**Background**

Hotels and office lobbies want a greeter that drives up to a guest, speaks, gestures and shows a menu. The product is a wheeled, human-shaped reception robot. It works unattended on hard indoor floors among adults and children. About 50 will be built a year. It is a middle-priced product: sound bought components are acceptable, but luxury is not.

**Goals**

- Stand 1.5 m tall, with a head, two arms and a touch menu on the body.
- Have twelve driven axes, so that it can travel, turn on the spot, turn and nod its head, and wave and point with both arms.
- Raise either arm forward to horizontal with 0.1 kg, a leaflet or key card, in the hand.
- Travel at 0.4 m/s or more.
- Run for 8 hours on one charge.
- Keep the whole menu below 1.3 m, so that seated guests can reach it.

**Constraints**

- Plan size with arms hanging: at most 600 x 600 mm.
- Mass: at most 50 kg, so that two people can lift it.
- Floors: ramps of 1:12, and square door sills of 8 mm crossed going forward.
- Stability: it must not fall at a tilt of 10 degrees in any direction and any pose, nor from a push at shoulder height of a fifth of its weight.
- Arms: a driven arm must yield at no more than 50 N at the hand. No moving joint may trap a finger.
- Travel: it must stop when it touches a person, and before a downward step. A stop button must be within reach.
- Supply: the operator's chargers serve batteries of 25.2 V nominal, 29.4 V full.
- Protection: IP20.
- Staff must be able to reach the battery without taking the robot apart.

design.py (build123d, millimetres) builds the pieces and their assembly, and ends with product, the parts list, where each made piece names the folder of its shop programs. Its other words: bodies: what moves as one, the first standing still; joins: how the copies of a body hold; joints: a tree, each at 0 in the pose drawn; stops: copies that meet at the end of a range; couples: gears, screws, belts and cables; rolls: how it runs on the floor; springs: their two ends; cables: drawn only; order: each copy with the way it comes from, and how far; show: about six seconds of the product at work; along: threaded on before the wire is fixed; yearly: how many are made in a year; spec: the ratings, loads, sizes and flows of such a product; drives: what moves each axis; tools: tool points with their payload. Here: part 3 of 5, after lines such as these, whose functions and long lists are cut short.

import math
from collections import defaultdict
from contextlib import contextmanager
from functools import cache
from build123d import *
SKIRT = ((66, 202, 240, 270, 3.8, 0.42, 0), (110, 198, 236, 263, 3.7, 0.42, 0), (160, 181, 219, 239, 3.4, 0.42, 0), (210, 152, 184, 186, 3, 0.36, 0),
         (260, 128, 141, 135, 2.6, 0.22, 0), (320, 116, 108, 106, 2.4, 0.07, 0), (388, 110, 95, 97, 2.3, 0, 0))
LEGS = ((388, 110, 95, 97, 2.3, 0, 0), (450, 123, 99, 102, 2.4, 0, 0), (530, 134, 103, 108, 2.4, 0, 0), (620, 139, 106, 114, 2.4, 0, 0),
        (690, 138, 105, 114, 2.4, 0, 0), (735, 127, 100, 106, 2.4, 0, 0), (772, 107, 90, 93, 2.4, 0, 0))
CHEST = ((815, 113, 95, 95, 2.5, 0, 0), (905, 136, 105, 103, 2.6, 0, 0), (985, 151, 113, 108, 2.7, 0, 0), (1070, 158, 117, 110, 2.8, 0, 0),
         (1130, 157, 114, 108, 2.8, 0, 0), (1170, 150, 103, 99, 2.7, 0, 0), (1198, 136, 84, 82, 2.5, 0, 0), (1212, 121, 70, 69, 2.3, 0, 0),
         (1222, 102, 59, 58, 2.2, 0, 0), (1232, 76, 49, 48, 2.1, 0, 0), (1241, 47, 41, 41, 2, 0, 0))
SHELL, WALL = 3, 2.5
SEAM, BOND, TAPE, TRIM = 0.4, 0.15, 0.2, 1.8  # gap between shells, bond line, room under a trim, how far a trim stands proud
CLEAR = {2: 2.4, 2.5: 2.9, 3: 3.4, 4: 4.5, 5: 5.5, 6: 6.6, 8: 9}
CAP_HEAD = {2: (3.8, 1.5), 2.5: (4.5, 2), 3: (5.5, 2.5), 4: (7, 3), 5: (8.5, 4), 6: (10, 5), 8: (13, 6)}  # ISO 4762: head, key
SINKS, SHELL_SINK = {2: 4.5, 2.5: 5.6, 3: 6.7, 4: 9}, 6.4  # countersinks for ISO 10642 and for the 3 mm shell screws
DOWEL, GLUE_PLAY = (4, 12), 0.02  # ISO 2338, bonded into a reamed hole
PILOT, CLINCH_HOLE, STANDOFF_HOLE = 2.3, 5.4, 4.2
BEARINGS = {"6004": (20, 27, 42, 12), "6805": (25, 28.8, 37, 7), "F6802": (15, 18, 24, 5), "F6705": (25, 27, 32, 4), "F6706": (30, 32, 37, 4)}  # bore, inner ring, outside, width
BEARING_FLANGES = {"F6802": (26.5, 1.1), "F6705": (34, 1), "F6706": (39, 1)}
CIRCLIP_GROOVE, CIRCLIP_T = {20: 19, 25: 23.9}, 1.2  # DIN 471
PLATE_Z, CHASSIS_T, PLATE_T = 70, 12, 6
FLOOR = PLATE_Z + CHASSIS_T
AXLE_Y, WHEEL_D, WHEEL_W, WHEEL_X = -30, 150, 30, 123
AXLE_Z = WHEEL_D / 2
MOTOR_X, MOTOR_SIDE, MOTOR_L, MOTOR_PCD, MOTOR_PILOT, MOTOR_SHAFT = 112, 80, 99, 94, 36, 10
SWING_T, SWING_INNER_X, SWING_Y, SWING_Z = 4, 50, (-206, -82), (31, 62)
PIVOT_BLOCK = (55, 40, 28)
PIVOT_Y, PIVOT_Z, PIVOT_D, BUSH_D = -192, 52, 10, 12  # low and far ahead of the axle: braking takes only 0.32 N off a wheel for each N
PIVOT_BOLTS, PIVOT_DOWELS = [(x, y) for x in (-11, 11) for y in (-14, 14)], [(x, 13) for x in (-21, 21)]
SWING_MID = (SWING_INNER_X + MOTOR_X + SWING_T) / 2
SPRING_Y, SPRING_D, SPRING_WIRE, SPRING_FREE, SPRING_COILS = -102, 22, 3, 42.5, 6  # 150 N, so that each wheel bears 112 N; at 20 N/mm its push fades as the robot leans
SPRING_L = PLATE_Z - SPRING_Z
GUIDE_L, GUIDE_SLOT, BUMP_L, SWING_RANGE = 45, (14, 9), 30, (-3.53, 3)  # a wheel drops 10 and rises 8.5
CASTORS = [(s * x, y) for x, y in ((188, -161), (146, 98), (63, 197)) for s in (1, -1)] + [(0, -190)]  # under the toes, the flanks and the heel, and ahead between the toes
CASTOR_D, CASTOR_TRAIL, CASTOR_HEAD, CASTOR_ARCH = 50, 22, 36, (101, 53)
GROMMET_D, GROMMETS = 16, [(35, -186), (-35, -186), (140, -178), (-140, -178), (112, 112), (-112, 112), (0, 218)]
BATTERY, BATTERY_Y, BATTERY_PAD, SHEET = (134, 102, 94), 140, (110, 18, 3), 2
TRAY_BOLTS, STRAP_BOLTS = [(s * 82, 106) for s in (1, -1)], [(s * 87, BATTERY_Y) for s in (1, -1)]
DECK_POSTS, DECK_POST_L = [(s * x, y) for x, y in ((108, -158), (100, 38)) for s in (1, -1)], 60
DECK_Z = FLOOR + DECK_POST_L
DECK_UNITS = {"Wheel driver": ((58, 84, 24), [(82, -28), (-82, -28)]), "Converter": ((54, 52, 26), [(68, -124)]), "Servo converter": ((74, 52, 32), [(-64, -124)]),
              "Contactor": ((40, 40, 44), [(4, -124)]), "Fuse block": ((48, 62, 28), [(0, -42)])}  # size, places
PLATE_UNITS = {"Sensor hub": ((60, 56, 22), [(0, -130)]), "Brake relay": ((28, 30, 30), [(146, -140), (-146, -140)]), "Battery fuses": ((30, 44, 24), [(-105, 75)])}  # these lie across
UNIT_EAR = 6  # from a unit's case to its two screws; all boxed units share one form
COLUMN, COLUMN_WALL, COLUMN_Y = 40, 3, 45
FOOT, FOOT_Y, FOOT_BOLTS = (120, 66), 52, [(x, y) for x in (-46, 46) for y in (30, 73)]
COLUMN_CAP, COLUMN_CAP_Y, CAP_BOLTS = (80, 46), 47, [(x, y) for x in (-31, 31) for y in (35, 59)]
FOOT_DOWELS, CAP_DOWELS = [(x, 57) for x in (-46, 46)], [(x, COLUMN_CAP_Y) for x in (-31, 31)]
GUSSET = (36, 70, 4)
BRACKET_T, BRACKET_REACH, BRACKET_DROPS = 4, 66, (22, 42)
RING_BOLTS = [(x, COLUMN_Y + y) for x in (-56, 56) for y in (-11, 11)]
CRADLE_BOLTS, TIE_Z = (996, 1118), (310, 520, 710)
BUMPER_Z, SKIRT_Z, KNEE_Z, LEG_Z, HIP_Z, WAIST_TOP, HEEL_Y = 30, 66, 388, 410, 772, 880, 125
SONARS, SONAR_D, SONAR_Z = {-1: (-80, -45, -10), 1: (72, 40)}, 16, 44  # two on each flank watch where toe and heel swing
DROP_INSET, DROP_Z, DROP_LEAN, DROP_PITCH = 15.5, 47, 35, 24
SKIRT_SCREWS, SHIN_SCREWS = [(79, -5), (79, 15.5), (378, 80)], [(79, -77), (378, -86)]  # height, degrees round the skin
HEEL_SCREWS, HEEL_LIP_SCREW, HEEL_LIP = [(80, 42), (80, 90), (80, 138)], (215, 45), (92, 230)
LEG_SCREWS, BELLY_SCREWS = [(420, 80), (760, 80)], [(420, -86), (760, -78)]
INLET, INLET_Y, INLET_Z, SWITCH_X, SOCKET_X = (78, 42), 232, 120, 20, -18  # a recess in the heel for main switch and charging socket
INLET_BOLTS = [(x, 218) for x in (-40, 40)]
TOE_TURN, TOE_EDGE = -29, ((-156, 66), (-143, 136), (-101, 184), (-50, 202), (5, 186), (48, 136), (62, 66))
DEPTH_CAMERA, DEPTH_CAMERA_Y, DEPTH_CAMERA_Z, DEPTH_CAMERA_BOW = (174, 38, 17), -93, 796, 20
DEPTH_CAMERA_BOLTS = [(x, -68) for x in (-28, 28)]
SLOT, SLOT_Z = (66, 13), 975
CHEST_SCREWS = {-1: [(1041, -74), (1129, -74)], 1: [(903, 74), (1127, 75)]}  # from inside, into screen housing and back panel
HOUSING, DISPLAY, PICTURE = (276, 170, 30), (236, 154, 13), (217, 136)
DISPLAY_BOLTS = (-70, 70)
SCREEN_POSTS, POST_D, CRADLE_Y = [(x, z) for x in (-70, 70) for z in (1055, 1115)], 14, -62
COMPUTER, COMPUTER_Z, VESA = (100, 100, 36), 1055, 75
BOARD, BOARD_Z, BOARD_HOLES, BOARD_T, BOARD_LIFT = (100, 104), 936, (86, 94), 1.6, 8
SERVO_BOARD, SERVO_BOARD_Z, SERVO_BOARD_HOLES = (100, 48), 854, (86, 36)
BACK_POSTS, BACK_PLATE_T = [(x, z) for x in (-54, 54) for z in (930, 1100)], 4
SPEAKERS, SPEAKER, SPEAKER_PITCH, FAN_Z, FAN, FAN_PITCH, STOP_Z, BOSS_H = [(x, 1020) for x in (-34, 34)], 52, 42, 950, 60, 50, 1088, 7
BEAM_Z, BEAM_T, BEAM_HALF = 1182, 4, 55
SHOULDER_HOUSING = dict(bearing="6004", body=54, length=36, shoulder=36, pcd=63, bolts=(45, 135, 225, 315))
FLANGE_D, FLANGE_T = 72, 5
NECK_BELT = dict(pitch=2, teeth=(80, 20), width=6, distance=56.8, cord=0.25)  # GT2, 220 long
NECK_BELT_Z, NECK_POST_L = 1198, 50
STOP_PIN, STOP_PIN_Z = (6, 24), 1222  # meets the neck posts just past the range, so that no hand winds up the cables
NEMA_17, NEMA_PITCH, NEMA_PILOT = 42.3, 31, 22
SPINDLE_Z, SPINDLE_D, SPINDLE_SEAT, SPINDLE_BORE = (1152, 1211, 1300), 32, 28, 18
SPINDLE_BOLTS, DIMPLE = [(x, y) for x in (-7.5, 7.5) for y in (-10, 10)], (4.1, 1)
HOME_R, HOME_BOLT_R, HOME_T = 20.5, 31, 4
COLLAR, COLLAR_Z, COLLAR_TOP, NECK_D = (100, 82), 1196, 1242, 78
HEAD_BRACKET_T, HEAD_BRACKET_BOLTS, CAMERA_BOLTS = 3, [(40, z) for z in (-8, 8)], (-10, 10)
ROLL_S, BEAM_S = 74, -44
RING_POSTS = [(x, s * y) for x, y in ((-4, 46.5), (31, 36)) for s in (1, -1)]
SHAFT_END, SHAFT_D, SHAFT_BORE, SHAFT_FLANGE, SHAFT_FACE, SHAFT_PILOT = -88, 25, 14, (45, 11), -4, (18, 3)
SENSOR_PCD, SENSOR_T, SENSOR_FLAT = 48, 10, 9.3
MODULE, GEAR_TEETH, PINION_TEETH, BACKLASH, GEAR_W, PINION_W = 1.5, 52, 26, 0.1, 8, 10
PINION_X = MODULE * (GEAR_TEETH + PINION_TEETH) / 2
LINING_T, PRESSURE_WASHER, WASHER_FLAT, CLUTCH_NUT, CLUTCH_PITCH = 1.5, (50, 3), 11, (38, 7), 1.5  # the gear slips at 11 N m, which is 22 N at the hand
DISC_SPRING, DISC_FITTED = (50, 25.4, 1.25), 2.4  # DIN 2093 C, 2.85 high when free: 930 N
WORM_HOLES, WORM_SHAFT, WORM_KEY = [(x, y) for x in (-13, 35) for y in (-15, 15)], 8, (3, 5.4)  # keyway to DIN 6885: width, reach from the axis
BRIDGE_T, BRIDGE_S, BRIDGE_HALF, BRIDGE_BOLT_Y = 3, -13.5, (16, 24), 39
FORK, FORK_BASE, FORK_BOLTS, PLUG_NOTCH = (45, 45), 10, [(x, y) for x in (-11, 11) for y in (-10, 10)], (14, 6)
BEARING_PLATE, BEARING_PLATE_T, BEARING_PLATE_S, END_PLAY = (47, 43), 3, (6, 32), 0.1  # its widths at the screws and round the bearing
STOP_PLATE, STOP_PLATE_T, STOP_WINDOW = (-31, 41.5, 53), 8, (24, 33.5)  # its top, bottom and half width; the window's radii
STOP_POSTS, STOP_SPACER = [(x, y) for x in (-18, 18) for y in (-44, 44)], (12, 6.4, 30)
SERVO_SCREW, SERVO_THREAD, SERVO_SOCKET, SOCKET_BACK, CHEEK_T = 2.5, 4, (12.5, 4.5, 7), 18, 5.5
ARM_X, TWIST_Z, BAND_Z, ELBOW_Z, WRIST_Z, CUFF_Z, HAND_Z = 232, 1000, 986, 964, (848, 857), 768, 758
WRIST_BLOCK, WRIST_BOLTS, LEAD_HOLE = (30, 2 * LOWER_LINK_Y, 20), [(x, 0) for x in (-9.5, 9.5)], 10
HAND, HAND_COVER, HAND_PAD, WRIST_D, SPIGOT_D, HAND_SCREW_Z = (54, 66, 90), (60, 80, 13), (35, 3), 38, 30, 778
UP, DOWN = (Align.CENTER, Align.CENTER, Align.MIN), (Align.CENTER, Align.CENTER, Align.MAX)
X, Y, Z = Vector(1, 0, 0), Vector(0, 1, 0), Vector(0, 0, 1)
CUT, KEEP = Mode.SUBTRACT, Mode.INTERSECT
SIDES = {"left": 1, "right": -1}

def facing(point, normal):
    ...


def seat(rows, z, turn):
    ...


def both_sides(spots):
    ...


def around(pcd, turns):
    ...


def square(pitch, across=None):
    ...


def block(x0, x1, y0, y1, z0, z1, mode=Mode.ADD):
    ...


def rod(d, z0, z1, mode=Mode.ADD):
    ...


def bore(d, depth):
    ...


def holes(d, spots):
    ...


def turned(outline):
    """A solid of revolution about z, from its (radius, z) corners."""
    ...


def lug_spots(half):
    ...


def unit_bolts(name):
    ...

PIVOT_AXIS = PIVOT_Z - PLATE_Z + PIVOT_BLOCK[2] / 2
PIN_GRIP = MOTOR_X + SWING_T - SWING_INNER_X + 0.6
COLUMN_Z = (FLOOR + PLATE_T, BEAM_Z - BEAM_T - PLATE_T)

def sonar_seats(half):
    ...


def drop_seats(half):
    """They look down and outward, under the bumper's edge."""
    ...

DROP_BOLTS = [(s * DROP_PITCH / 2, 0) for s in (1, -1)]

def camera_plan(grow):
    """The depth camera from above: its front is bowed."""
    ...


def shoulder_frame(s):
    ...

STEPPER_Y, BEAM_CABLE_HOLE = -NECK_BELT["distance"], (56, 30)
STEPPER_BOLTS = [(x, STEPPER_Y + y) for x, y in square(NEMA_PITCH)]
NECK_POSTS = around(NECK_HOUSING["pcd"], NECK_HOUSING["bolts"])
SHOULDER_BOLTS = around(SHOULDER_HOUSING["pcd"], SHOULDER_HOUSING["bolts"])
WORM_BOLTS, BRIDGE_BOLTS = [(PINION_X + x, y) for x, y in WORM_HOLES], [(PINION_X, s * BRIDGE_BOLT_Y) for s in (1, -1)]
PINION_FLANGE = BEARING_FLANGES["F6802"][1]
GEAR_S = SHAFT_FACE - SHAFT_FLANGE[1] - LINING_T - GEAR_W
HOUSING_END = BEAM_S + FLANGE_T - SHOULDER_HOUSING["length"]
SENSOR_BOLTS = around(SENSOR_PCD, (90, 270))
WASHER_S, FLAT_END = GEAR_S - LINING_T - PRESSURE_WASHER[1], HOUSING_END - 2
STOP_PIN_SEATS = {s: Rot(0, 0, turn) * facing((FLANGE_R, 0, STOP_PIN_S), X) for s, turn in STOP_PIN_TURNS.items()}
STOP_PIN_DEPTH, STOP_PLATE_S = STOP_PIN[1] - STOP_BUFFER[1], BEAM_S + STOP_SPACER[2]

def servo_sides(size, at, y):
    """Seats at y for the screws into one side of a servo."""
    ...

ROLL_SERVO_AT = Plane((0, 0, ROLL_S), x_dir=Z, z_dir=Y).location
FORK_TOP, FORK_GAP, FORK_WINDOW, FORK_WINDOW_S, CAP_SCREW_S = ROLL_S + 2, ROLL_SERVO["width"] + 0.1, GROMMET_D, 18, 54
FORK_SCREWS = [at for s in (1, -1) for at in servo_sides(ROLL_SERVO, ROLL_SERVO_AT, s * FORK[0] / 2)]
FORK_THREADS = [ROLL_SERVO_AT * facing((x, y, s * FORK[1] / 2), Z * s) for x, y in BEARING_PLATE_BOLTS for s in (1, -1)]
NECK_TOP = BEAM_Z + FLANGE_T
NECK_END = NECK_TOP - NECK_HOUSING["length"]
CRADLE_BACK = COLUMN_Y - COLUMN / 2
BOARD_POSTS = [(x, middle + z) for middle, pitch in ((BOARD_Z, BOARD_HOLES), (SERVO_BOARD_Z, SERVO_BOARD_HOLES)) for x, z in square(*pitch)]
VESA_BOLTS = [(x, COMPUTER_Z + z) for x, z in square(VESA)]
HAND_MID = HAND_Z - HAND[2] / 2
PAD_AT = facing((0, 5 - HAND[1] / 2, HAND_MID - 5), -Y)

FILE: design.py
@cache
def make_hand():
    wide, deep, high = HAND
    with BuildPart() as hand:
        with Locations((0, 0, HAND_MID)):
            Box(*HAND)
        fillet(hand.edges().filter_by(Axis.X), 9)
        fillet(hand.faces().filter_by(Axis.X).edges(), 1.5)
        with BuildSketch(Plane.YZ):  # hollow, with a thicker wall under the wrist
            with Locations((0, HAND_MID - 1)):
                RectangleRounded(deep - 2 * WALL, high - 2 * WALL - 2, 6.5)
        extrude(amount=wide / 2 - WALL, both=True, mode=CUT)
        with BuildSketch(Plane.YZ):
            with Locations((2, HAND_MID)):
                RectangleRounded(deep - 20, high - 20, 8)
        extrude(amount=wide, both=True, mode=CUT)
        with Locations(PAD_AT):
            block(-20, 20, -20, 20, -2, 3)
        rod(WRIST_D, HAND_Z, CUFF_Z)
        rod(SPIGOT_D, CUFF_Z, CUFF_Z + 18)
        chamfer(hand.faces().sort_by(Axis.Z)[-1].edges(), 1)
        rod(16, HAND_MID, CUFF_Z + 18, CUT)
        with Locations(facing((20, 0, HAND_SCREW_Z), X)):
            bore(PILOT, 40)
        with Locations(PAD_AT):
            Box(HAND_PAD[0] + 0.6, HAND_PAD[0] + 0.6, 6, align=UP, mode=CUT)
            bore(LEAD_HOLE, 12)
    return hand.part


@cache
def make_hand_cover():
    deep, high, t = HAND_COVER
    with BuildPart() as cover:
        with BuildSketch():
            RectangleRounded(deep, high, 12)
        extrude(amount=t - 4)
        fillet(cover.faces().sort_by(Axis.Z)[-1].edges(), 4)
        with BuildSketch(Plane.XY.offset(t - 4)):
            RectangleRounded(deep - 18, high - 18, 10)
        extrude(amount=4)
        fillet(cover.faces().sort_by(Axis.Z)[-1].edges(), 3)
        with BuildSketch():
            RectangleRounded(deep - 8, high - 8, 8)
        extrude(amount=t - 7, mode=CUT)
        with BuildSketch():
            RectangleRounded(deep - 24, high - 24, 7)
        extrude(amount=t - WALL, mode=CUT)
    return cover.part


# ---------------------------------------------------------------- standard parts

def hexagon(flats, z0, z1, mode=Mode.ADD):
    with BuildSketch(Plane.XY.offset(z0)) as section:
        RegularPolygon(flats / 2, 6, major_radius=False)
    extrude(section.sketch, amount=z1 - z0, mode=mode)


@cache
def make_cap_screw(d, length):
    head, key = CAP_HEAD[d]
    with BuildPart() as screw:
        rod(d, 0, -length)
        rod(head, 0, d)
        hexagon(key, d, 0.45 * d, CUT)
    return screw.part


@cache
def make_sunk_screw(d, length, head=None):
    head = head or SINKS[d]
    with BuildPart() as screw:
        rod(d, 0, -length)
        Cone(d / 2, head / 2, (head - d) / 2, align=DOWN)
        hexagon(0.65 * d, 0, -0.4 * d, CUT)
    return screw.part


@cache
def make_tapping_screw(d, length):
    head, high = {2.9: (5.5, 2.4), 3.5: (6.6, 2.9)}[d]
    with BuildPart() as screw:
        add(turned([(0, -length), (0.1 * d, -length), (d / 2, 0.8 * d - length), (d / 2, 0), (head / 2, 0), (head / 2, 0.55 * high), (head / 3, high), (0, high)]))
        block(-1.4, 1.4, -0.35, 0.35, high - 1.2, high, CUT)
        block(-0.35, 0.35, -1.4, 1.4, high - 1.2, high, CUT)
    return screw.part


@cache
def make_set_screw(d, length):
    with BuildPart() as screw:
        rod(d, 0, -length)
        hexagon(d / 2, 0, -d / 2, CUT)
    return screw.part


@cache
def make_sleeve(outside, inside, length):
    """A washer, spacer, bearing ring or coil spring."""
    with BuildPart() as sleeve:
        rod(outside, 0, length)
        rod(inside, 0, length, CUT)
    return sleeve.part


@cache
def make_lock_nut():
    with BuildPart() as nut:
        hexagon(8, 0, 4.7)
        rod(7.5, 4.7, 6.2)
        rod(5, 0, 6.2, CUT)
    return nut.part


@cache
def make_clinch_nut():
    with BuildPart() as nut:
        rod(7.9, 0, 2)
        rod(CLINCH_HOLE, 0, -0.9)
        rod(4, -0.9, 2, CUT)
    return nut.part


@cache
def make_post(length, stud):
    with BuildPart() as post:
        hexagon(7, 0, length)
        rod(4, 0, -stud)
        rod(4, length - 12, length, CUT)
    return post.part


@cache
def make_spring_guide():
    with BuildPart() as screw:
        rod(6, 0, -11)
        rod(8, 0, GUIDE_L)
        rod(13, GUIDE_L, GUIDE_L + 5.5)
        hexagon(4, GUIDE_L + 5.5, GUIDE_L + 2.2, CUT)
    return screw.part


@cache
def make_wheel_spring():
    return make_sleeve(SPRING_D, SPRING_D - 2 * SPRING_WIRE, SPRING_L)


@cache
def make_bush():
    with BuildPart() as bush:
        rod(18, 0, 1)
        rod(BUSH_D + 0.06, 0, -9)
        rod(PIVOT_D, -9, 1, CUT)
    return bush.part


@cache
def make_dowel(d, length):
    with BuildPart() as dowel:
        rod(d, 0, length)
        chamfer(dowel.edges().filter_by(GeomType.CIRCLE), d / 10)
    return dowel.part


@cache
def make_disc_spring():
    outside, inside, t = DISC_SPRING
    return turned([(inside / 2, 0), (outside / 2, DISC_FITTED - t), (outside / 2, DISC_FITTED), (inside / 2, t)])


@cache
def make_clutch_nut():
    d, high = CLUTCH_NUT
    with BuildPart() as nut:
        rod(d, 0, high)
        rod(SHAFT_D, 0, high, CUT)
        with PolarLocations(d / 2, 4):
            Box(4, 5, high, align=UP, mode=CUT)
    return nut.part


@cache
def make_cable_tie():
    """Round the column and the looms on its front."""
    with BuildPart() as tie:
        with BuildSketch() as inside:
            with Locations((0, -3)):
                Rectangle(COLUMN, COLUMN + 6)
            fillet(inside.vertices().group_by(Axis.Y)[-1], 2 * COLUMN_WALL)
            fillet(inside.vertices().group_by(Axis.Y)[0], 2)
        extrude(offset(inside.sketch, 1.3, mode=Mode.PRIVATE) - inside.sketch, amount=2.4, both=True)
        block(COLUMN / 2, COLUMN / 2 + 5, -4, 4, -4, 4)
    return tie.part


@cache
def make_e_clip():
    with BuildPart() as clip:
        rod(16, 0, 1)
        rod(8, 0, 1, CUT)
        block(0, 8, -3.3, 3.3, 0, 1, CUT)
    return clip.part


@cache
def make_circlip(d):
    r = CIRCLIP_GROOVE[d] / 2
    with BuildPart() as clip:
        with BuildSketch():
            with Locations((0, 0.5)):
                Circle(r + 2.2)
            with Locations((0, -r - 1)):
                RectangleRounded(11.6, 4.6, 1)
            Circle(r, mode=CUT)
            Rectangle(3.6, 2 * r, align=(Align.CENTER, Align.MAX), mode=CUT)
            holes(2, [(3.8, -r - 1.3), (-3.8, -r - 1.3)])
        extrude(amount=CIRCLIP_T)
    return clip.part


def make_inner_ring(name):
    d, ring, _, wide = BEARINGS[name]
    return make_sleeve(ring, d, wide)


@cache
def make_outer_ring(name):
    _, ring, outside, wide = BEARINGS[name]
    with BuildPart() as outer:
        rod(outside, 0, wide)
        if name in BEARING_FLANGES:
            flange, t = BEARING_FLANGES[name]
            rod(flange, wide - t, wide)
        rod(ring + 0.55, 0, wide, CUT)
    return outer.part


@cache
def make_magnet():
    with BuildPart() as magnet:
        rod(4, 0, 2)
    return magnet.part


# ---------------------------------------------------------------- bought drive parts

CASTOR_AXLE = Location((0, CASTOR_TRAIL, CASTOR_D / 2 - PLATE_Z), (0, 90, 0))


@cache
def make_castor_head():
    with BuildPart() as head:
        rod(10, 0, 15)
        rod(CASTOR_HEAD, 0, -4)
        rod(12, -4, -6.4)
        rod(17, -6.4, -8.4)
    return head.part


@cache
def make_castor_fork():
    axle = CASTOR_AXLE.position
    with BuildPart() as fork:
        rod(CASTOR_HEAD, -4.2, -6.2)
        rod(12.2, -4.2, -6.2, CUT)
        for x in (-13, 11):
            with BuildSketch(Plane.YZ.offset(x)):
                Polygon((-12, -6), (axle.Y - 6.5, axle.Z - 4), (axle.Y + 7.5, axle.Z + 1.5), (12, -6), align=None)
                with Locations((axle.Y, axle.Z)):
                    Circle(7.8)
            extrude(amount=2)
        with Locations(CASTOR_AXLE):
            rod(6, -15, 15)
    return fork.part


@cache
def make_castor_wheel():
    with BuildPart() as wheel:
        with Locations(CASTOR_AXLE):
            rod(CASTOR_D, -9, 9)
            fillet(wheel.edges().filter_by(GeomType.CIRCLE), 3.5)
            rod(14, -10.8, 10.8)
            rod(6.2, -11, 11, CUT)
    return wheel.part


MOTOR_BOLTS = around(MOTOR_PCD, (45, 135, 225, 315))
HUB_SEAT, HUB_L = WHEEL_X - MOTOR_X, WHEEL_W - 3


@cache
def make_wheel_motor():
    with BuildPart() as motor:
        with BuildSketch():
            RectangleRounded(MOTOR_SIDE, MOTOR_SIDE, 6)
        extrude(amount=-46)
        rod(MOTOR_SIDE - 1, -46, -MOTOR_L)
        rod(MOTOR_PILOT, 0, SWING_T)
        rod(14.1, -20, SWING_T, CUT)
        with Locations(*MOTOR_BOLTS):
            bore(5, 12)
    return motor.part


@cache
def make_wheel_motor_shaft():
    end = HUB_SEAT + HUB_L - 0.3
    with BuildPart() as shaft:
        rod(14, -19.8, HUB_SEAT)
        rod(MOTOR_SHAFT, HUB_SEAT, end)
        block(0, MOTOR_SHAFT / 2 + 1.5, -2, 2, HUB_SEAT + 2, end - 3)  # its key
        rod(5, end - 14, end, CUT)
    return shaft.part


@cache
def make_drive_wheel():
    r = WHEEL_D / 2
    with BuildPart() as wheel:
        add(turned([(MOTOR_SHAFT / 2, 0), (16, 0), (16, 11), (r - 16, 11), (r - 16, 0), (r, 0), (r, WHEEL_W), (r - 16, WHEEL_W), (r - 16, 19), (16, 19), (16, HUB_L), (MOTOR_SHAFT / 2, HUB_L)]))
        fillet([e for e in wheel.edges().filter_by(GeomType.CIRCLE) if e.radius > r - 1], 5)
        block(0, MOTOR_SHAFT / 2 + 1.8, -2, 2, 0, HUB_L, CUT)
    return wheel.part


def belt_loop(belt, out):
    """The line that lies so far outside a belt's cords, from the far side of the large pulley."""
    (large, small), c = [n * belt["pitch"] / 2 / math.pi for n in belt["teeth"]], belt["distance"]
    lean = math.asin((large - small) / c)
    a, b = [Vector(x + (r + out) * math.sin(lean), (r + out) * math.cos(lean)) for x, r in ((0, large), (c, small))]
    with BuildLine() as loop:
        ThreePointArc((-large - out, 0), (0, large + out), a)
        Line(a, b)
        ThreePointArc(b, (c + small + out, 0), (b.X, -b.Y))
        Line((b.X, -b.Y), (a.X, -a.Y))
        ThreePointArc((a.X, -a.Y), (0, -large - out), (-large - out, 0))
    return Wire(loop.edges())


def make_belt(belt):
    p, cords = belt["pitch"], belt_loop(belt, 0)
    count = round(cords.length / p)
    with BuildPart() as part:
        with BuildSketch():
            add(Face(belt_loop(belt, 0.23 * p), [belt_loop(belt, -belt["cord"])]))
            with Locations(*[cords @ (k / count) + (cords % (k / count)).cross(Z) * (belt["cord"] + 0.1 * p) for k in range(count)]):
                Circle(0.28 * p)
        extrude(amount=belt["width"] / 2, dir=Z, both=True)
    return part.part


# belt, which of its pulleys, bore, hub's diameter, hub's length (negative: below), set screw, where its tip bears
PULLEYS = {"Neck pulley": (NECK_BELT, 0, SPINDLE_SEAT, 38, 8.5, (4, 6), SPINDLE_SEAT / 2 - DIMPLE[1]), "Stepper pulley": (NECK_BELT, 1, 5, 16, -7, (3, 6), 2)}


def pulley_face(belt):
    """From a pulley's middle to the outside of its flange."""
    return belt["width"] / 2 + 1.5


def set_screw_at(name):
    belt, _, _, _, hub, (_, length), tip = PULLEYS[name]
    return facing((0, tip + length, math.copysign(pulley_face(belt), hub) + hub / 2), Y)

@cache
def make_pulley(name):
    belt, which, d, hub_d, hub, (screw, length), tip = PULLEYS[name]
    p, teeth, face = belt["pitch"], belt["teeth"][which], pulley_face(belt)
    r, inner = teeth * p / 2 / math.pi - belt["cord"], belt["width"] / 2 + p / 5
    with BuildPart() as pulley:
        with BuildSketch():
            Circle(r)
            with PolarLocations(r - 0.1 * p, teeth):
                Circle(0.31 * p, mode=CUT)
        extrude(amount=inner, both=True)
        for s in (1, -1):
            rod(round(2 * r + 2.5 + p), s * inner, s * face)
        rod(hub_d, math.copysign(face, hub), math.copysign(face, hub) + hub)
        rod(d + GLUE_PLAY, -30, 30, CUT)
        with Locations(set_screw_at(name)):
            rod(screw, -length - tip / 2, 5, CUT)
        if name == "Neck pulley":  # pocket for the home magnet
            with Locations(facing((-HOME_R, 0, -face), -Z)):
                bore(4.1, 2)
    return pulley.part


@cache
def make_stepper_shaft():
    with BuildPart() as shaft:
        rod(5, -9.8, 24)
        block(-5, 5, 2, 5, 5, 24, CUT)
    return shaft.part


@cache
def make_worm_shaft():
    with BuildPart() as shaft:
        rod(WORM_SHAFT, -9.8, 15)
        rod(14, -9.8, -6.2)  # the worm wheel's hub
        block(0, WORM_KEY[1] - 0.2, 0.02 - WORM_KEY[0] / 2, WORM_KEY[0] / 2 - 0.02, 3, 14)  # its key, a sliding fit
    return shaft.part


@cache
def make_stepper():
    with BuildPart() as motor:
        Box(NEMA_17, NEMA_17, 40, align=DOWN)
        chamfer(motor.edges().filter_by(Axis.Z), 4.5)
        rod(NEMA_PILOT, 0, 2)
        rod(5.1, -10, 2, CUT)
        block(-8, 8, NEMA_17 / 2, NEMA_17 / 2 + 5, -40, -31)  # socket
        with Locations(*square(NEMA_PITCH)):
            bore(3, 4.5)
    return motor.part


@cache
def make_worm_motor():
    with BuildPart() as motor:
        block(-18, 40, -20, 20, -33, -1)
        fillet(motor.edges().filter_by(Axis.Z), 4)
        with Locations(facing((40, 0, -16.5), X)):
            rod(31.5, 0, 52)
            rod(28, 52, 62)  # encoder
        rod(13, -1, 0.5)
        rod(WORM_SHAFT + 0.1, -10, 1, CUT)
        rod(14.4, -10, -6, CUT)
        with Locations(*WORM_HOLES):
            rod(8, -1, 0)
            bore(4, 7.5)
    return motor.part


@cache
def make_potentiometer():
    with BuildPart() as case:
        rod(SHOULDER_HOUSING["body"], 0, SENSOR_T)
        rod(26.2, 0, SENSOR_T, CUT)
        rod(38, 0, 2.5, CUT)  # clears circlip and bearing
        with Locations(*SENSOR_BOLTS):
            rod(CLEAR[3], 0, SENSOR_T, CUT)
    return case.part


@cache
def make_potentiometer_rotor():
    with BuildPart() as rotor:
        rod(26, 2.5, SENSOR_T)
        rod(BEARINGS["6004"][0] - 0.06, 0, SENSOR_T, CUT)
        block(SENSOR_FLAT, 11, -4, 4, 2.5, SENSOR_T)
    return rotor.part


def servo_holes(size):
    """The mouths of the threads in a servo's sides; its tail points to -x."""
    return [at for s in (1, -1) for at in servo_sides(size, Location(), s * size["width"] / 2)]


def horn_mouths(size):
    return [facing((x, y, s * (size["height"] / 2 + size["horn"])), Z * s) for x, y in around(size["pcd"], (45, 135, 225, 315)) for s in (1, -1)]


def servo_socket(size, s):
    """The floor of one of its two sockets, which lie at the idler's edge."""
    return Pos(-SOCKET_BACK, s * (size["width"] / 2 - SERVO_SOCKET[2]), (SERVO_SOCKET[1] - size["height"]) / 2)


def make_servo(size):
    half, high, (long, wide, deep) = size["width"] / 2, size["height"] / 2, SERVO_SOCKET
    with BuildPart() as case:
        block(size["nose"] - size["length"], size["nose"], -half, half, -high, high)
        chamfer(case.edges().filter_by(Axis.Z).group_by(Axis.X)[-1], 4)
        rod(8.1, -high, high, CUT)
        for s in (1, -1):
            rod(size["horn_d"] + 0.4, s * high, s * (high - 3), CUT)
            with Locations(servo_socket(size, s)):
                block(-long / 2, long / 2, 0, s * deep, -wide / 2, wide / 2, CUT)
        with Locations(*servo_holes(size)):
            bore(SERVO_SCREW, SERVO_THREAD)
    return case.part


def make_servo_output(size):
    high = size["height"] / 2
    with BuildPart() as output:
        rod(8, -high, high)
        for s in (1, -1):
            rod(size["horn_d"], s * (high - 2.8), s * (high + size["horn"]))
            rod(8, s * high, s * (high + size["horn"]), CUT)
        with Locations(*horn_mouths(size)):
            bore(size["horn_screw"], SERVO_THREAD)
    return output.part


# ---------------------------------------------------------------- bought electrical parts

@cache
def make_battery():
    with BuildPart() as pack:
        Box(*BATTERY, align=UP)
        fillet(pack.edges(), 3)
        block(-24, 24, 24, 42, BATTERY[2], BATTERY[2] + 8)  # plugs for load and charger
    return pack.part


@cache
def make_battery_pad():
    with BuildPart() as pad:
        Box(*BATTERY_PAD, align=UP)
    return pad.part


@cache
def make_grommet(hole, plate):
    with BuildPart() as grommet:
        rod(hole, 0, plate)
        add(turned([(0, 0), (0, -1.5), (hole / 2, -1.5), (hole / 2 + 0.7, 0)]))
        rod(hole + 3, plate, plate + 1.5)
        rod(hole - 4, -1.5, plate + 1.5, CUT)
    return grommet.part


@cache
def make_unit(size):
    """A boxed unit on a flange with two ears, with a terminal strip on top."""
    wide, long, high = size
    with BuildPart() as case:
        Box(wide, long, high - 6, align=UP)
        fillet(case.edges().filter_by(Axis.Z), 2)
        Box(wide - 6, long - 16, high, align=UP)
        with BuildSketch():
            RectangleRounded(16, long + 4 * UNIT_EAR, 3)
            holes(CLEAR[4], [(0, s * (long / 2 + UNIT_EAR)) for s in (1, -1)])
        extrude(amount=SHEET)
    return case.part


@cache
def make_drop_sensor():
    with BuildPart() as sensor:
        with BuildSketch():
            SlotCenterToCenter(DROP_PITCH, 8)
            holes(CLEAR[3], DROP_BOLTS)
        extrude(amount=2)
        Box(16, 16, 14, align=UP)
        with Locations((4, 0, 14), (-4, 0, 14)):
            bore(5, 1)
    return sensor.part


@cache
def make_sonar():
    with BuildPart() as sensor:
        rod(SONAR_D + 3, 0, 1.2)
        rod(SONAR_D, 0, -12)
        rod(11, 0.8, 1.2, CUT)
    return sensor.part


@cache
def make_main_switch():
    with BuildPart() as body:
        rod(26, 0, 2.2)
        rod(22.7, 0, -17)
        with BuildSketch(Plane.XZ):
            for s in (1, -1):
                Polygon(*[(s * x, z) for x, z in ((10.5, -WALL), (12, -WALL), (11.2, -14), (10.5, -14))][::s], align=None)
        extrude(amount=2.5, both=True)  # sprung wings
        Sphere(9.8, mode=CUT)
        with Locations((0, 3.5, -17), (0, -3.5, -17)):
            Box(6.3, 0.8, 8, align=DOWN)
    return body.part


@cache
def make_rocker():
    with BuildPart() as rocker:
        Sphere(9.6)
        with Locations(Rot(10, 0, 0)):
            block(-10, 10, -10, 10, 3.5, 10, CUT)
    return rocker.part


@cache
def make_charging_socket():
    with BuildPart() as socket:
        rod(16, -7.5, 11.5)
        rod(19, -2.5, 0)
        rod(13.2, 1, 11.5, CUT)
        with PolarLocations(3.8, 3):
            rod(2, -12, 9.5)
    return socket.part


@cache
def make_panel_nut(flats, d, high):
    with BuildPart() as nut:
        hexagon(flats, 0, high)
        rod(d, 0, high, CUT)
    return nut.part


@cache
def make_stop_button():
    with BuildPart() as body:
        rod(29.5, 0, 11)
        rod(22, 0, -13)
        rod(18.3, 5, 11, CUT)
    return body.part


@cache
def make_stop_head():
    with BuildPart() as head:
        rod(40, 20, 39)
        fillet(head.edges().group_by(Axis.Z)[-1], 9.5)
        rod(18, 10, 20)
    return head.part


@cache
def make_stop_contacts():
    with BuildPart() as contacts:
        block(-14.5, 14.5, -14.5, 14.5, -13, -19)
        block(-10, 10, -19, 19, -19, -47)
    return contacts.part


CAMERA_HOLES = [facing((x, y, DEPTH_CAMERA[2] / 2), Z) for x, y in DEPTH_CAMERA_BOLTS]


@cache
def make_depth_camera():
    with BuildPart() as camera:
        extrude(camera_plan(0), amount=DEPTH_CAMERA[2] / 2, both=True)
        with Locations(*[facing((x, DEPTH_CAMERA_Y + 1.2 + DEPTH_CAMERA_BOW * (2 * x / DEPTH_CAMERA[0]) ** 2, 0), -Y) for x in (-38, 0, 38)]):
            rod(9, 0, 6, CUT)
        with Locations(*CAMERA_HOLES):
            bore(3, 6)
    return camera.part


DISPLAY_HOLES = [facing((x, -DISPLAY[1] / 2, -DISPLAY[2] / 2), -Y) for x in DISPLAY_BOLTS]


@cache
def make_display():
    with BuildPart() as frame:
        Box(*DISPLAY, align=DOWN)
        Box(PICTURE[0] + 2.4, PICTURE[1] + 2.4, 3, align=DOWN, mode=CUT)
        with Locations((0, -(DISPLAY[1] + PICTURE[1]) / 4 - 0.6)):  # its button
            rod(5.5, 0, 0.8)
        with Locations(*DISPLAY_HOLES):
            bore(3, 7)
    return frame.part


@cache
def make_display_glass():
    with BuildPart() as glass:
        with Locations((0, 0, -3)):
            Box(*PICTURE, 2.7, align=UP)
    return glass.part


@cache
def make_microphone_bar():
    with BuildPart() as bar:
        with BuildSketch():
            RectangleRounded(SLOT[0] - 2 * BOND, SLOT[1] - 2 * BOND, 3.4)
        extrude(amount=-14)
        with GridLocations(16, 0, 4, 1):
            bore(2, 2)
    return bar.part


@cache
def make_computer():
    with BuildPart() as case:
        Box(*COMPUTER, align=UP)
        fillet(case.edges().filter_by(Axis.Z), 6)
        with Locations(*square(VESA)):
            rod(4, 0, 8, CUT)
        with Locations((0, 0, COMPUTER[2])), GridLocations(7, 0, 11, 1):  # cooling ribs
            Box(3, 76, 3, align=DOWN, mode=CUT)
    return case.part


@cache
def make_speaker():
    with BuildPart() as speaker:
        with BuildSketch():
            RectangleRounded(SPEAKER, SPEAKER, 5)
            holes(CLEAR[3], square(SPEAKER_PITCH))
        extrude(amount=1.5)
        add(turned([(0, 0), (24, 0), (24, 3), (14, 18), (20, 18), (20, 32), (0, 32)]))
        Cone(22, 6, 12, align=UP, mode=CUT)
    return speaker.part


@cache
def make_fan():
    with BuildPart() as fan:
        with BuildSketch():
            RectangleRounded(FAN, FAN, 4)
            Circle(FAN / 2 - 1.5, mode=CUT)
            Circle(14.5)
            holes(CLEAR[3], square(FAN_PITCH))
        extrude(amount=15)
        with PolarLocations(22, 3, 30):
            Box(17, 3, 2.4, align=UP)
        with PolarLocations(20.5, 7), Locations(Location((0, 0, 8.5), (35, 0, 0))):
            Box(13, 13, 0.8)
    return fan.part


@cache
def make_head_camera():
    with BuildPart() as camera:
        Box(28, 16, 14, align=UP)
        rod(11.6, 14, 38)
        rod(7.6, 38, 42.5)
        with Locations(*[(x, 0) for x in CAMERA_BOLTS]):
            rod(3, 0, 6, CUT)
    return camera.part


@cache
def make_home_switch():
    with BuildPart() as switch:
        block(-5, 5, HOME_R - 1.5, HOME_BOLT_R + 4, 0, HOME_T)
        block(-3, 3, HOME_R - 1.5, HOME_R + 3, HOME_T, 5)
        with Locations((0, HOME_BOLT_R, HOME_T)):
            bore(CLEAR[3], HOME_T)
    return switch.part


@cache
def make_touch_pad():
    with BuildPart() as pad:
        Box(HAND_PAD[0], HAND_PAD[0], HAND_PAD[1], align=UP)
    return pad.part


# ---------------------------------------------------------------- where each copy stands, on which body, and in what order it goes in

places, bodies, joins, order = defaultdict(list), defaultdict(list, base=[]), [], []
benches = [order]


def new_copy(piece, at, body):
    places[piece].append(at)
    bodies[body].append(f"{piece}-{len(places[piece])}")
    return bodies[body][-1]


def rounded(vector):
    return [round(v, 4) + 0.0 for v in vector]


def z_of(at):
    return Plane(at).z_dir


def step(copies, way, travel):
    benches[-1].append({"put": copies, "from": rounded(way), "travel": travel} if benches[-1] else {"put": copies})


def put(piece, *spots, body="base", way=None, travel=60, join=None):
    """Copies of a piece, which come in along their own z unless a way is given; join is (copy, how)."""
    ways = defaultdict(list)
    for at in spots:
        ways[tuple(rounded(way or z_of(at)))].append(new_copy(piece, at, body))
    for direction, copies in ways.items():
        step(copies, direction, travel)
        joins.extend([copy, *join] for copy in copies if join)
    return bodies[body][-1]


def unit(parts, at, way, travel=60):
    """The parts of one bought unit, each with its body."""
    copies = [new_copy(piece, at, body) for piece, body in parts.items()]
    step(copies, way, travel)
    return copies


def wrap(piece, at, how):
    benches[-1].append({"put": [new_copy(piece, at, "base")], "in_place": how})
    return bodies["base"][-1]


@contextmanager
def aside(name, way, travel, unhook=None):
    """What is put in this block is built on a bench first, and then goes in as one. unhook: the short move that frees it, before it leaves along its way."""
    benches.append([])
    yield
    steps = benches.pop()
    benches[-1].append({"group": name, "steps": steps})
    if unhook:
        benches[-1].append({"put": ["@" + name], "path": [rounded(unhook), rounded(way * travel)]})
    else:
        step(["@" + name], way, travel)


def level(z, spots, frame=Location()):
    return [frame * Pos(x, y, z) for x, y in spots]


def upright(y, way, spots, frame=Location()):
    return [frame * facing((x, y, z), way) for x, z in spots]


def bearing(name, at, way, housing, fixed, turning, how="press"):
    outer, inner = unit({f"Bearing {name} outer ring": fixed, f"Bearing {name} inner ring": turning}, at, way, 30)
    joins.append([outer, housing, how])
    return inner


def pulley(name, at, body, way):
    copy = put(name, at, body=body, way=way, travel=110)
    put("Set screw M%dx%d" % PULLEYS[name][5], at * set_screw_at(name), body=body, travel=20)
    return copy


def shell_screws(rows, spots, proud=0):
    put("Shell screw", *[seat(rows, *spot) * Pos(0, 0, proud + (6 - SHELL_SINK) / 2) for spot in spots], travel=20)


def stop_button(body, at, gap=0):
    """gap: what the nut needs behind a curved shell."""
    unit({"Stop button": "base", "Stop button head": body}, at, z_of(at))
    put("Stop button nut", at * Pos(0, 0, -SHELL - gap) * FLIP)
    put("Stop button contacts", at, way=-z_of(at))


def chest_screws(half):
    put("Tapping screw 2.9x13", *[seat(CHEST, *spot) * Pos(0, 0, -SHELL - BOND) * FLIP for spot in both_sides(CHEST_SCREWS[half])], travel=20)


HERE, FLIP = Location(), Rot(180, 0, 0)
STANDING = Rot(90, 0, 0)  # stands a flat piece up, with its top toward the front

# Chassis
put("Chassis plate", Pos(0, 0, PLATE_Z))
put("Dowel", *level(FLOOR - DOWEL[1] / 2, FOOT_DOWELS), travel=20, join=("Chassis plate-1", "glue"))
put("Chassis grommet", *level(PLATE_Z, GROMMETS), travel=20, join=("Chassis plate-1", "snap"))
for half, end in ((-1, "Front"), (1, "Rear")):
    with aside(f"{end.lower()} bumper", Y * half, 320, unhook=Z * -20):
        band = put(f"{end} bumper", HERE)
        put("Sonar", *sonar_seats(half), join=(band, "glue"))
        put(f"{end} switching edge", HERE, way=Y * half, travel=320, join=(band, "glue"))
        for at in drop_seats(half):
            put("Drop sensor", at, way=-Plane(at).y_dir, travel=40)
            put("Tapping screw 2.9x9.5", *level(2, DROP_BOLTS, at), travel=20)
    put("Tapping screw 3.5x22", *level(FLOOR, lug_spots(half)))
for k, at in enumerate(level(PLATE_Z, CASTORS), 1):
    unit({"Castor head": "base", "Castor fork": f"castor {k} fork", "Castor wheel": f"castor {k} wheel"}, at, -Z)
for name, (_, spots) in PLATE_UNITS.items():
    put(name, *[at * Rot(0, 0, 90) for at in level(FLOOR, spots)])
    put("Screw M4x10", *level(FLOOR + SHEET, unit_bolts(name)))

for side, s in SIDES.items():
    swing, wheel, out = f"{side} swing arm", f"{side} wheel", X * s
    axle, spring, pivot_at = Plane((s * MOTOR_X, AXLE_Y, AXLE_Z), x_dir=Z, z_dir=out).location, Pos(s * SWING_MID, SPRING_Y, PLATE_Z) * FLIP, Pos(s * SWING_MID, PIVOT_Y)
    sleeve = put("Bump sleeve", spring)
    put("Wheel spring", spring)
    with aside(f"{side} drive", -Z, 200):
        put(f"{side.title()} swing arm", HERE, body=swing)
        with aside(f"{side} pivot", Z, 60):
            pivot = put("Pivot block", pivot_at * Pos(0, 0, PIVOT_Z - PIVOT_AXIS))
            put("Bush", *[facing((s * SWING_MID + k * PIVOT_BLOCK[0] / 2, PIVOT_Y, PIVOT_Z), X * k) for k in (1, -1)], join=(pivot, "press"))
            put("Dowel", *level(PLATE_Z - DOWEL[1] / 2, PIVOT_DOWELS, pivot_at), travel=20, join=(pivot, "glue"))
        pin_at = Plane((s * (MOTOR_X + SWING_T), PIVOT_Y, PIVOT_Z), x_dir=-Z, z_dir=out).location
        pin = put("Pivot pin", pin_at, body=swing, travel=100)
        put("E-clip", pin_at * Pos(0, 0, -PIN_GRIP - 1.05), body=swing, way=Z, join=(pin, "snap"))
        unit({"Wheel motor": swing, "Wheel motor shaft": wheel}, axle, -out, 120)
        put("Screw M5x12", *level(SWING_T, MOTOR_BOLTS, axle), body=swing)
        put("Drive wheel", axle * Pos(0, 0, HUB_SEAT), body=wheel)
        put("Wheel washer", axle * Pos(0, 0, HUB_SEAT + HUB_L), body=wheel)
        put("Screw M5x12", axle * Pos(0, 0, HUB_SEAT + HUB_L + 1), body=wheel)
    put("Screw M5x25", *level(FLOOR, PIVOT_BOLTS, pivot_at))
    joins.append([sleeve, put("Spring guide", spring, travel=80), "press"])

with aside("column", Z, 100):
    put("Column foot", Pos(0, 0, FLOOR))
    put("Column", Pos(0, COLUMN_Y), join=("Column foot-1", "weld"))
    for s in (1, -1):
        gusset = put("Gusset", Pos(s * COLUMN / 2, COLUMN_Y + s * GUSSET[2] / 2, COLUMN_Z[0]) * Rot(0, 0, 90 - 90 * s) * STANDING, way=X * s, join=("Column-1", "weld"))
        joins.append([gusset, "Column foot-1", "weld"])
    put("Column cap", Pos(0, 0, COLUMN_Z[1]), join=("Column-1", "weld"))
put("Dowel", *level(COLUMN_Z[1], CAP_DOWELS), travel=20, join=("Column cap-1", "glue"))
put("Screw M8x16", *level(COLUMN_Z[0], FOOT_BOLTS))
SWITCH_AT, SOCKET_AT = Plane((SWITCH_X, INLET_Y, INLET_Z), x_dir=X, z_dir=Y).location, facing((SOCKET_X, INLET_Y, INLET_Z), Y)
with aside("inlet", Z, 100):
    put("Inlet housing", HERE)
    put("Charging socket", SOCKET_AT * Pos(0, 0, -WALL), way=-Y, travel=30)
    put("Socket nut", SOCKET_AT)
    joins.append([unit({"Main switch": "base", "Main switch rocker": "rocker"}, SWITCH_AT, Y)[0], "Inlet housing-1", "snap"])
put("Screw M4x12", *level(FLOOR + 4, INLET_BOLTS))
put("Battery tray", Pos(0, BATTERY_Y, FLOOR))
put("Screw M4x8", *level(FLOOR + SHEET, TRAY_BOLTS))
put("Battery", Pos(0, BATTERY_Y, FLOOR + SHEET))
put("Battery pad", Pos(0, BATTERY_Y, FLOOR + SHEET + BATTERY[2]), join=("Battery-1", "glue"))
put("Battery strap", Pos(0, BATTERY_Y, FLOOR), travel=120)
put("Screw M4x8", *level(FLOOR + SHEET, STRAP_BOLTS))
put("Deck post", *level(FLOOR, DECK_POSTS))
with aside("deck", Z, 80):
    put("Deck", Pos(0, 0, DECK_Z))
    for name, (_, spots) in DECK_UNITS.items():
        put("Clinch nut", *[at * FLIP for at in level(DECK_Z, unit_bolts(name))], join=("Deck-1", "press"))
        put(name, *level(DECK_Z + SHEET, spots))
        put("Screw M4x8", *level(DECK_Z + 2 * SHEET, unit_bolts(name)))
put("Screw M4x8", *level(DECK_Z + SHEET, DECK_POSTS))

for z in (KNEE_Z, HIP_Z):
    for s in (1, -1):
        put("Shell bracket", Pos(0, COLUMN_Y, z) * Rot(0, 0, 90 - 90 * s), way=X * s)
    for piece, s in (("Screw M5x55", 1), ("Lock nut", -1)):
        put(piece, *[facing((s * (COLUMN / 2 + BRACKET_T), COLUMN_Y, z - drop), X * s) for drop in BRACKET_DROPS], travel=70)
    if z == KNEE_Z:
        put("Knee ring", HERE, travel=850)
    else:
        with aside("waist", Z, 460):
            put("Waist", HERE)
            put("Depth camera", Pos(0, 0, DEPTH_CAMERA_Z), way=-Y)
            put("Screw M3x6", *[Pos(0, 0, DEPTH_CAMERA_Z + WALL) * at for at in CAMERA_HOLES], travel=15)
    put("Screw M4x8", *level(z + SHELL, RING_BOLTS))
for z in TIE_Z:
    joins.append([wrap("Cable tie", Pos(0, COLUMN_Y, z), "tied"), "Column-1", "tie"])

# Computer and boards
with aside("cradle", Z, 420, unhook=Y * -12):
    put("Screen cradle", HERE)
    put("Clinch nut", *upright(CRADLE_Y + SHEET, Y, SCREEN_POSTS), join=("Screen cradle-1", "press"))
    put("Board standoff", *upright(CRADLE_BACK, -Y, BOARD_POSTS), way=Y, join=("Screen cradle-1", "press"))
    put("Computer", Pos(0, CRADLE_BACK - SHEET, COMPUTER_Z) * STANDING, travel=120)
    put("Screw M4x8", *upright(CRADLE_BACK, Y, VESA_BOLTS))
    put("Motion board", Pos(0, CRADLE_BACK - BOARD_LIFT, BOARD_Z) * STANDING)
    put("Servo board", Pos(0, CRADLE_BACK - BOARD_LIFT, SERVO_BOARD_Z) * STANDING)
    put("Screw M3x6", *upright(CRADLE_BACK - BOARD_LIFT - BOARD_T, -Y, BOARD_POSTS))
BACK_PLATE_Y = COLUMN_Y + COLUMN / 2 + BACK_PLATE_T
put("Back plate", Pos(0, BACK_PLATE_Y) * STANDING, way=Y)
put("Screw M5x55", *upright(CRADLE_BACK - SHEET, -Y, [(0, z) for z in CRADLE_BOLTS]), travel=150)
put("Lock nut", *upright(BACK_PLATE_Y, Y, [(0, z) for z in CRADLE_BOLTS]), travel=14)

# Crossbeam, with the neck's and the shoulders' drives
NECK_BELT_AT = Pos(0, 0, NECK_BELT_Z) * Rot(0, 0, -90)
with aside("crossbeam", Z, 250):
    put("Crossbeam", HERE)
    put("Beam grommet", Pos(*BEAM_CABLE_HOLE, BEAM_Z - BEAM_T), travel=20, join=("Crossbeam-1", "snap"))
    with aside("neck bearing", Z, 60):
        put("Neck housing", Pos(0, 0, BEAM_Z))
        rings = [bearing("6805", Pos(0, 0, z), way, "Neck housing-1", "base", "neck") for z, way in ((NECK_TOP - BEARINGS["6805"][3], Z), (NECK_END, -Z))]
        put("Home switch", Pos(0, 0, NECK_TOP))
        put("Screw M3x8", Pos(0, HOME_BOLT_R, NECK_TOP + HOME_T))
        with aside("neck spindle", Z, 60):
            put("Neck spindle", HERE, body="neck")
            put("Stop pin", facing((0, SPINDLE_BORE / 2, STOP_PIN_Z), Y), body="neck", join=("Neck spindle-1", "glue"))
            pulley("Neck pulley", NECK_BELT_AT, "neck", -Z)
            put("Magnet", Pos(0, HOME_R, NECK_BELT_Z - pulley_face(NECK_BELT)), body="neck", way=-Z, join=("Neck pulley-1", "glue"))
        joins += [[ring, "Neck spindle-1", "press"] for ring in rings]  # here and in the arms, inner rings are a push fit (h6) against a shoulder
        put("Circlip 25", Pos(0, 0, NECK_END - CIRCLIP_T), body="neck", way=-Z, join=("Neck spindle-1", "snap"))
    put("Neck post", *level(NECK_TOP, NECK_POSTS[:2]))
    unit({"Stepper": "base", "Stepper shaft": "pan motor"}, Pos(0, STEPPER_Y, BEAM_Z - BEAM_T) * Rot(0, 0, -90), -Z)
    put("Screw M3x8", *level(BEAM_Z, STEPPER_BOLTS))
    pulley("Stepper pulley", Pos(0, STEPPER_Y) * NECK_BELT_AT, "pan motor", Z)
    wrap("Neck belt", NECK_BELT_AT, "wound")  # endless: it is laid over both pulleys while the stepper is slid in
    put("Neck post", *level(NECK_TOP, NECK_POSTS[2:]))
    for side, s in SIDES.items():
        frame, shoulder, motor = shoulder_frame(s), f"{side} shoulder", f"{side} shoulder motor"
        out, pinion_at, (_, _, _, wide) = z_of(frame), frame * Pos(PINION_X, 0), BEARINGS["F6802"]
        rings = [bearing("F6802", pinion_at * Pos(0, 0, BEAM_S + PINION_FLANGE - wide), out, "Crossbeam-1", "base", motor)]
        unit({"Worm motor": "base", "Worm motor shaft": motor}, pinion_at * Pos(0, 0, BEAM_S - BEAM_T), -out, 50)
        put("Sunk screw M4x10", *level(BEAM_S, WORM_BOLTS[:2], frame))
        put("Screw M4x10", *level(BEAM_S, WORM_BOLTS[2:], frame))
        pinion = put("Pinion", pinion_at, body=motor)
        with aside(f"{side} bridge", out, 40):
            rings.append(bearing("F6802", pinion_at * Pos(0, 0, BRIDGE_S - PINION_FLANGE + wide) * FLIP, -out, put("Pinion bridge", pinion_at), "base", motor))
        joins += [[ring, pinion, "press"] for ring in rings]
        put("Screw M4x8", *level(BEAM_S + BRIDGE_T, BRIDGE_BOLTS, frame))
        with aside(f"{side} shoulder bearing", out, 60):
            case = put("Shoulder housing", frame * Pos(0, 0, BEAM_S))
            rings = [bearing("6004", frame * Pos(0, 0, z), way, case, "base", shoulder) for z, way in ((BEAM_S + FLANGE_T - BEARINGS["6004"][3], out), (HOUSING_END, -out))]
        put("Screw M4x10", *level(BEAM_S + FLANGE_T, SHOULDER_BOLTS, frame))
        with aside(f"{side} shoulder shaft", out, 110):
            shaft = put("Shoulder shaft", frame, body=shoulder)
            pin = put("Stop pin", frame * STOP_PIN_SEATS[s] * Pos(0, 0, -STOP_PIN_DEPTH), body=shoulder, join=(shaft, "glue"))
            put("Stop buffer", frame * STOP_PIN_SEATS[s], body=shoulder, join=(pin, "press"))
            for piece, z, turn in (("Friction lining", GEAR_S + GEAR_W, 0), ("Shoulder gear", GEAR_S, 180 / GEAR_TEETH), ("Friction lining", GEAR_S - LINING_T, 0), ("Pressure washer", WASHER_S, 0),
                                   ("Disc spring", WASHER_S - DISC_FITTED, 0), ("Clutch nut", WASHER_S - DISC_FITTED - CLUTCH_NUT[1], 0)):
                put(piece, frame * Location((0, 0, z), turn), body=shoulder, way=-out, travel=80)
        put("Circlip 20", frame * Pos(0, 0, HOUSING_END - CIRCLIP_T), body=shoulder, way=-out, travel=20, join=(shaft, "snap"))
        rotor = unit({"Potentiometer": "base", "Potentiometer rotor": shoulder}, frame * Pos(0, 0, HOUSING_END) * FLIP, -out, 20)[1]
        joins += [[ring, shaft, "press"] for ring in rings + [rotor]]  # the rotor is only pushed over the flat
        put("Screw M3x16", *[at * FLIP for at in level(HOUSING_END - SENSOR_T, SENSOR_BOLTS, frame)], travel=20)
        put("Stop spacer", *level(BEAM_S, STOP_POSTS, frame))
        put("Stop plate", frame * Pos(0, 0, STOP_PLATE_S))
        put("Screw M6x45", *level(STOP_PLATE_S + STOP_PLATE_T, STOP_POSTS, frame))
        fork = put("Shoulder fork", frame, body=shoulder)
        put("Screw M4x16", *level(SHAFT_FACE + FORK_BASE, FORK_BOLTS, frame), body=shoulder, travel=100)
        put("Fork grommet", *[frame * facing((k * FORK_GAP / 2, 0, FORK_WINDOW_S), X * k) for k in (1, -1)], body=shoulder, travel=10, join=(fork, "snap"))
        unit({"Roll servo": shoulder, "Roll servo output": f"{side} upper arm"}, frame * ROLL_SERVO_AT, out)
        put("Sunk screw M2.5x8", *[frame * at for at in FORK_SCREWS], body=shoulder, travel=15)
        for face, at, over in (("horn", frame * ROLL_SERVO_AT, HERE), ("idler", frame * ROLL_SERVO_AT * FLIP, Pos(0, 0, BEARING_PLATE_T) * FLIP)):
            with aside(f"{side} roll {face} bearing", z_of(at), 30):  # the journal centres the plate on the servo before its screws are tightened
                plate = put("Bearing plate", at * Pos(0, 0, FORK[1] / 2) * over, body=shoulder, way=z_of(at))
                ring = bearing("F6706", at * Pos(0, 0, FORK[1] / 2), z_of(at), plate, shoulder, f"{side} upper arm")
                joins.append([ring, put("Roll journal", at, body=f"{side} upper arm"), "press"])
        put("Screw M2.5x8", *[frame * at * Pos(0, 0, BEARING_PLATE_T) for at in FORK_THREADS], body=shoulder, travel=15)
        put("Shoulder ring", frame, travel=150)
        put("Screw M4x16", *level(2, RING_POSTS, frame))
put("Screw M6x10", *level(BEAM_Z, CAP_BOLTS))

# Shells
for side, s in SIDES.items():
    with aside(f"{side} skirt", X * s, 260):
        skirt = put(f"{side.title()} skirt", HERE)
        put(f"{side.title()} heel lip", HERE, way=X * -s, join=(skirt, "glue"))
    put(f"{side.title()} leg", HERE, way=X * s, travel=160)
put("Heel cover", HERE, way=Y, travel=160)
shell_screws(SKIRT, both_sides(SKIRT_SCREWS + [HEEL_LIP_SCREW]) + HEEL_SCREWS)
shell_screws(LEGS, both_sides(LEG_SCREWS))
for piece, rows, spots in (("Shin strip", SKIRT, SHIN_SCREWS), ("Belly panel", LEGS, BELLY_SCREWS)):
    put(piece, HERE, way=-Y, travel=150)
    shell_screws(rows, both_sides(spots), TRIM)
for side, s in SIDES.items():
    put(f"{side.title()} toe cap", HERE, way=Vector(s, 0, 0).rotate(Axis.Z, s * TOE_TURN), travel=120, join=(f"{side.title()} skirt-1", "glue"))  # double-sided tape

put("Collar", HERE, travel=130)
put("Neck cover", HERE, travel=90)
put("Screw M4x16", *level(COLLAR_TOP + SHELL, NECK_POSTS))
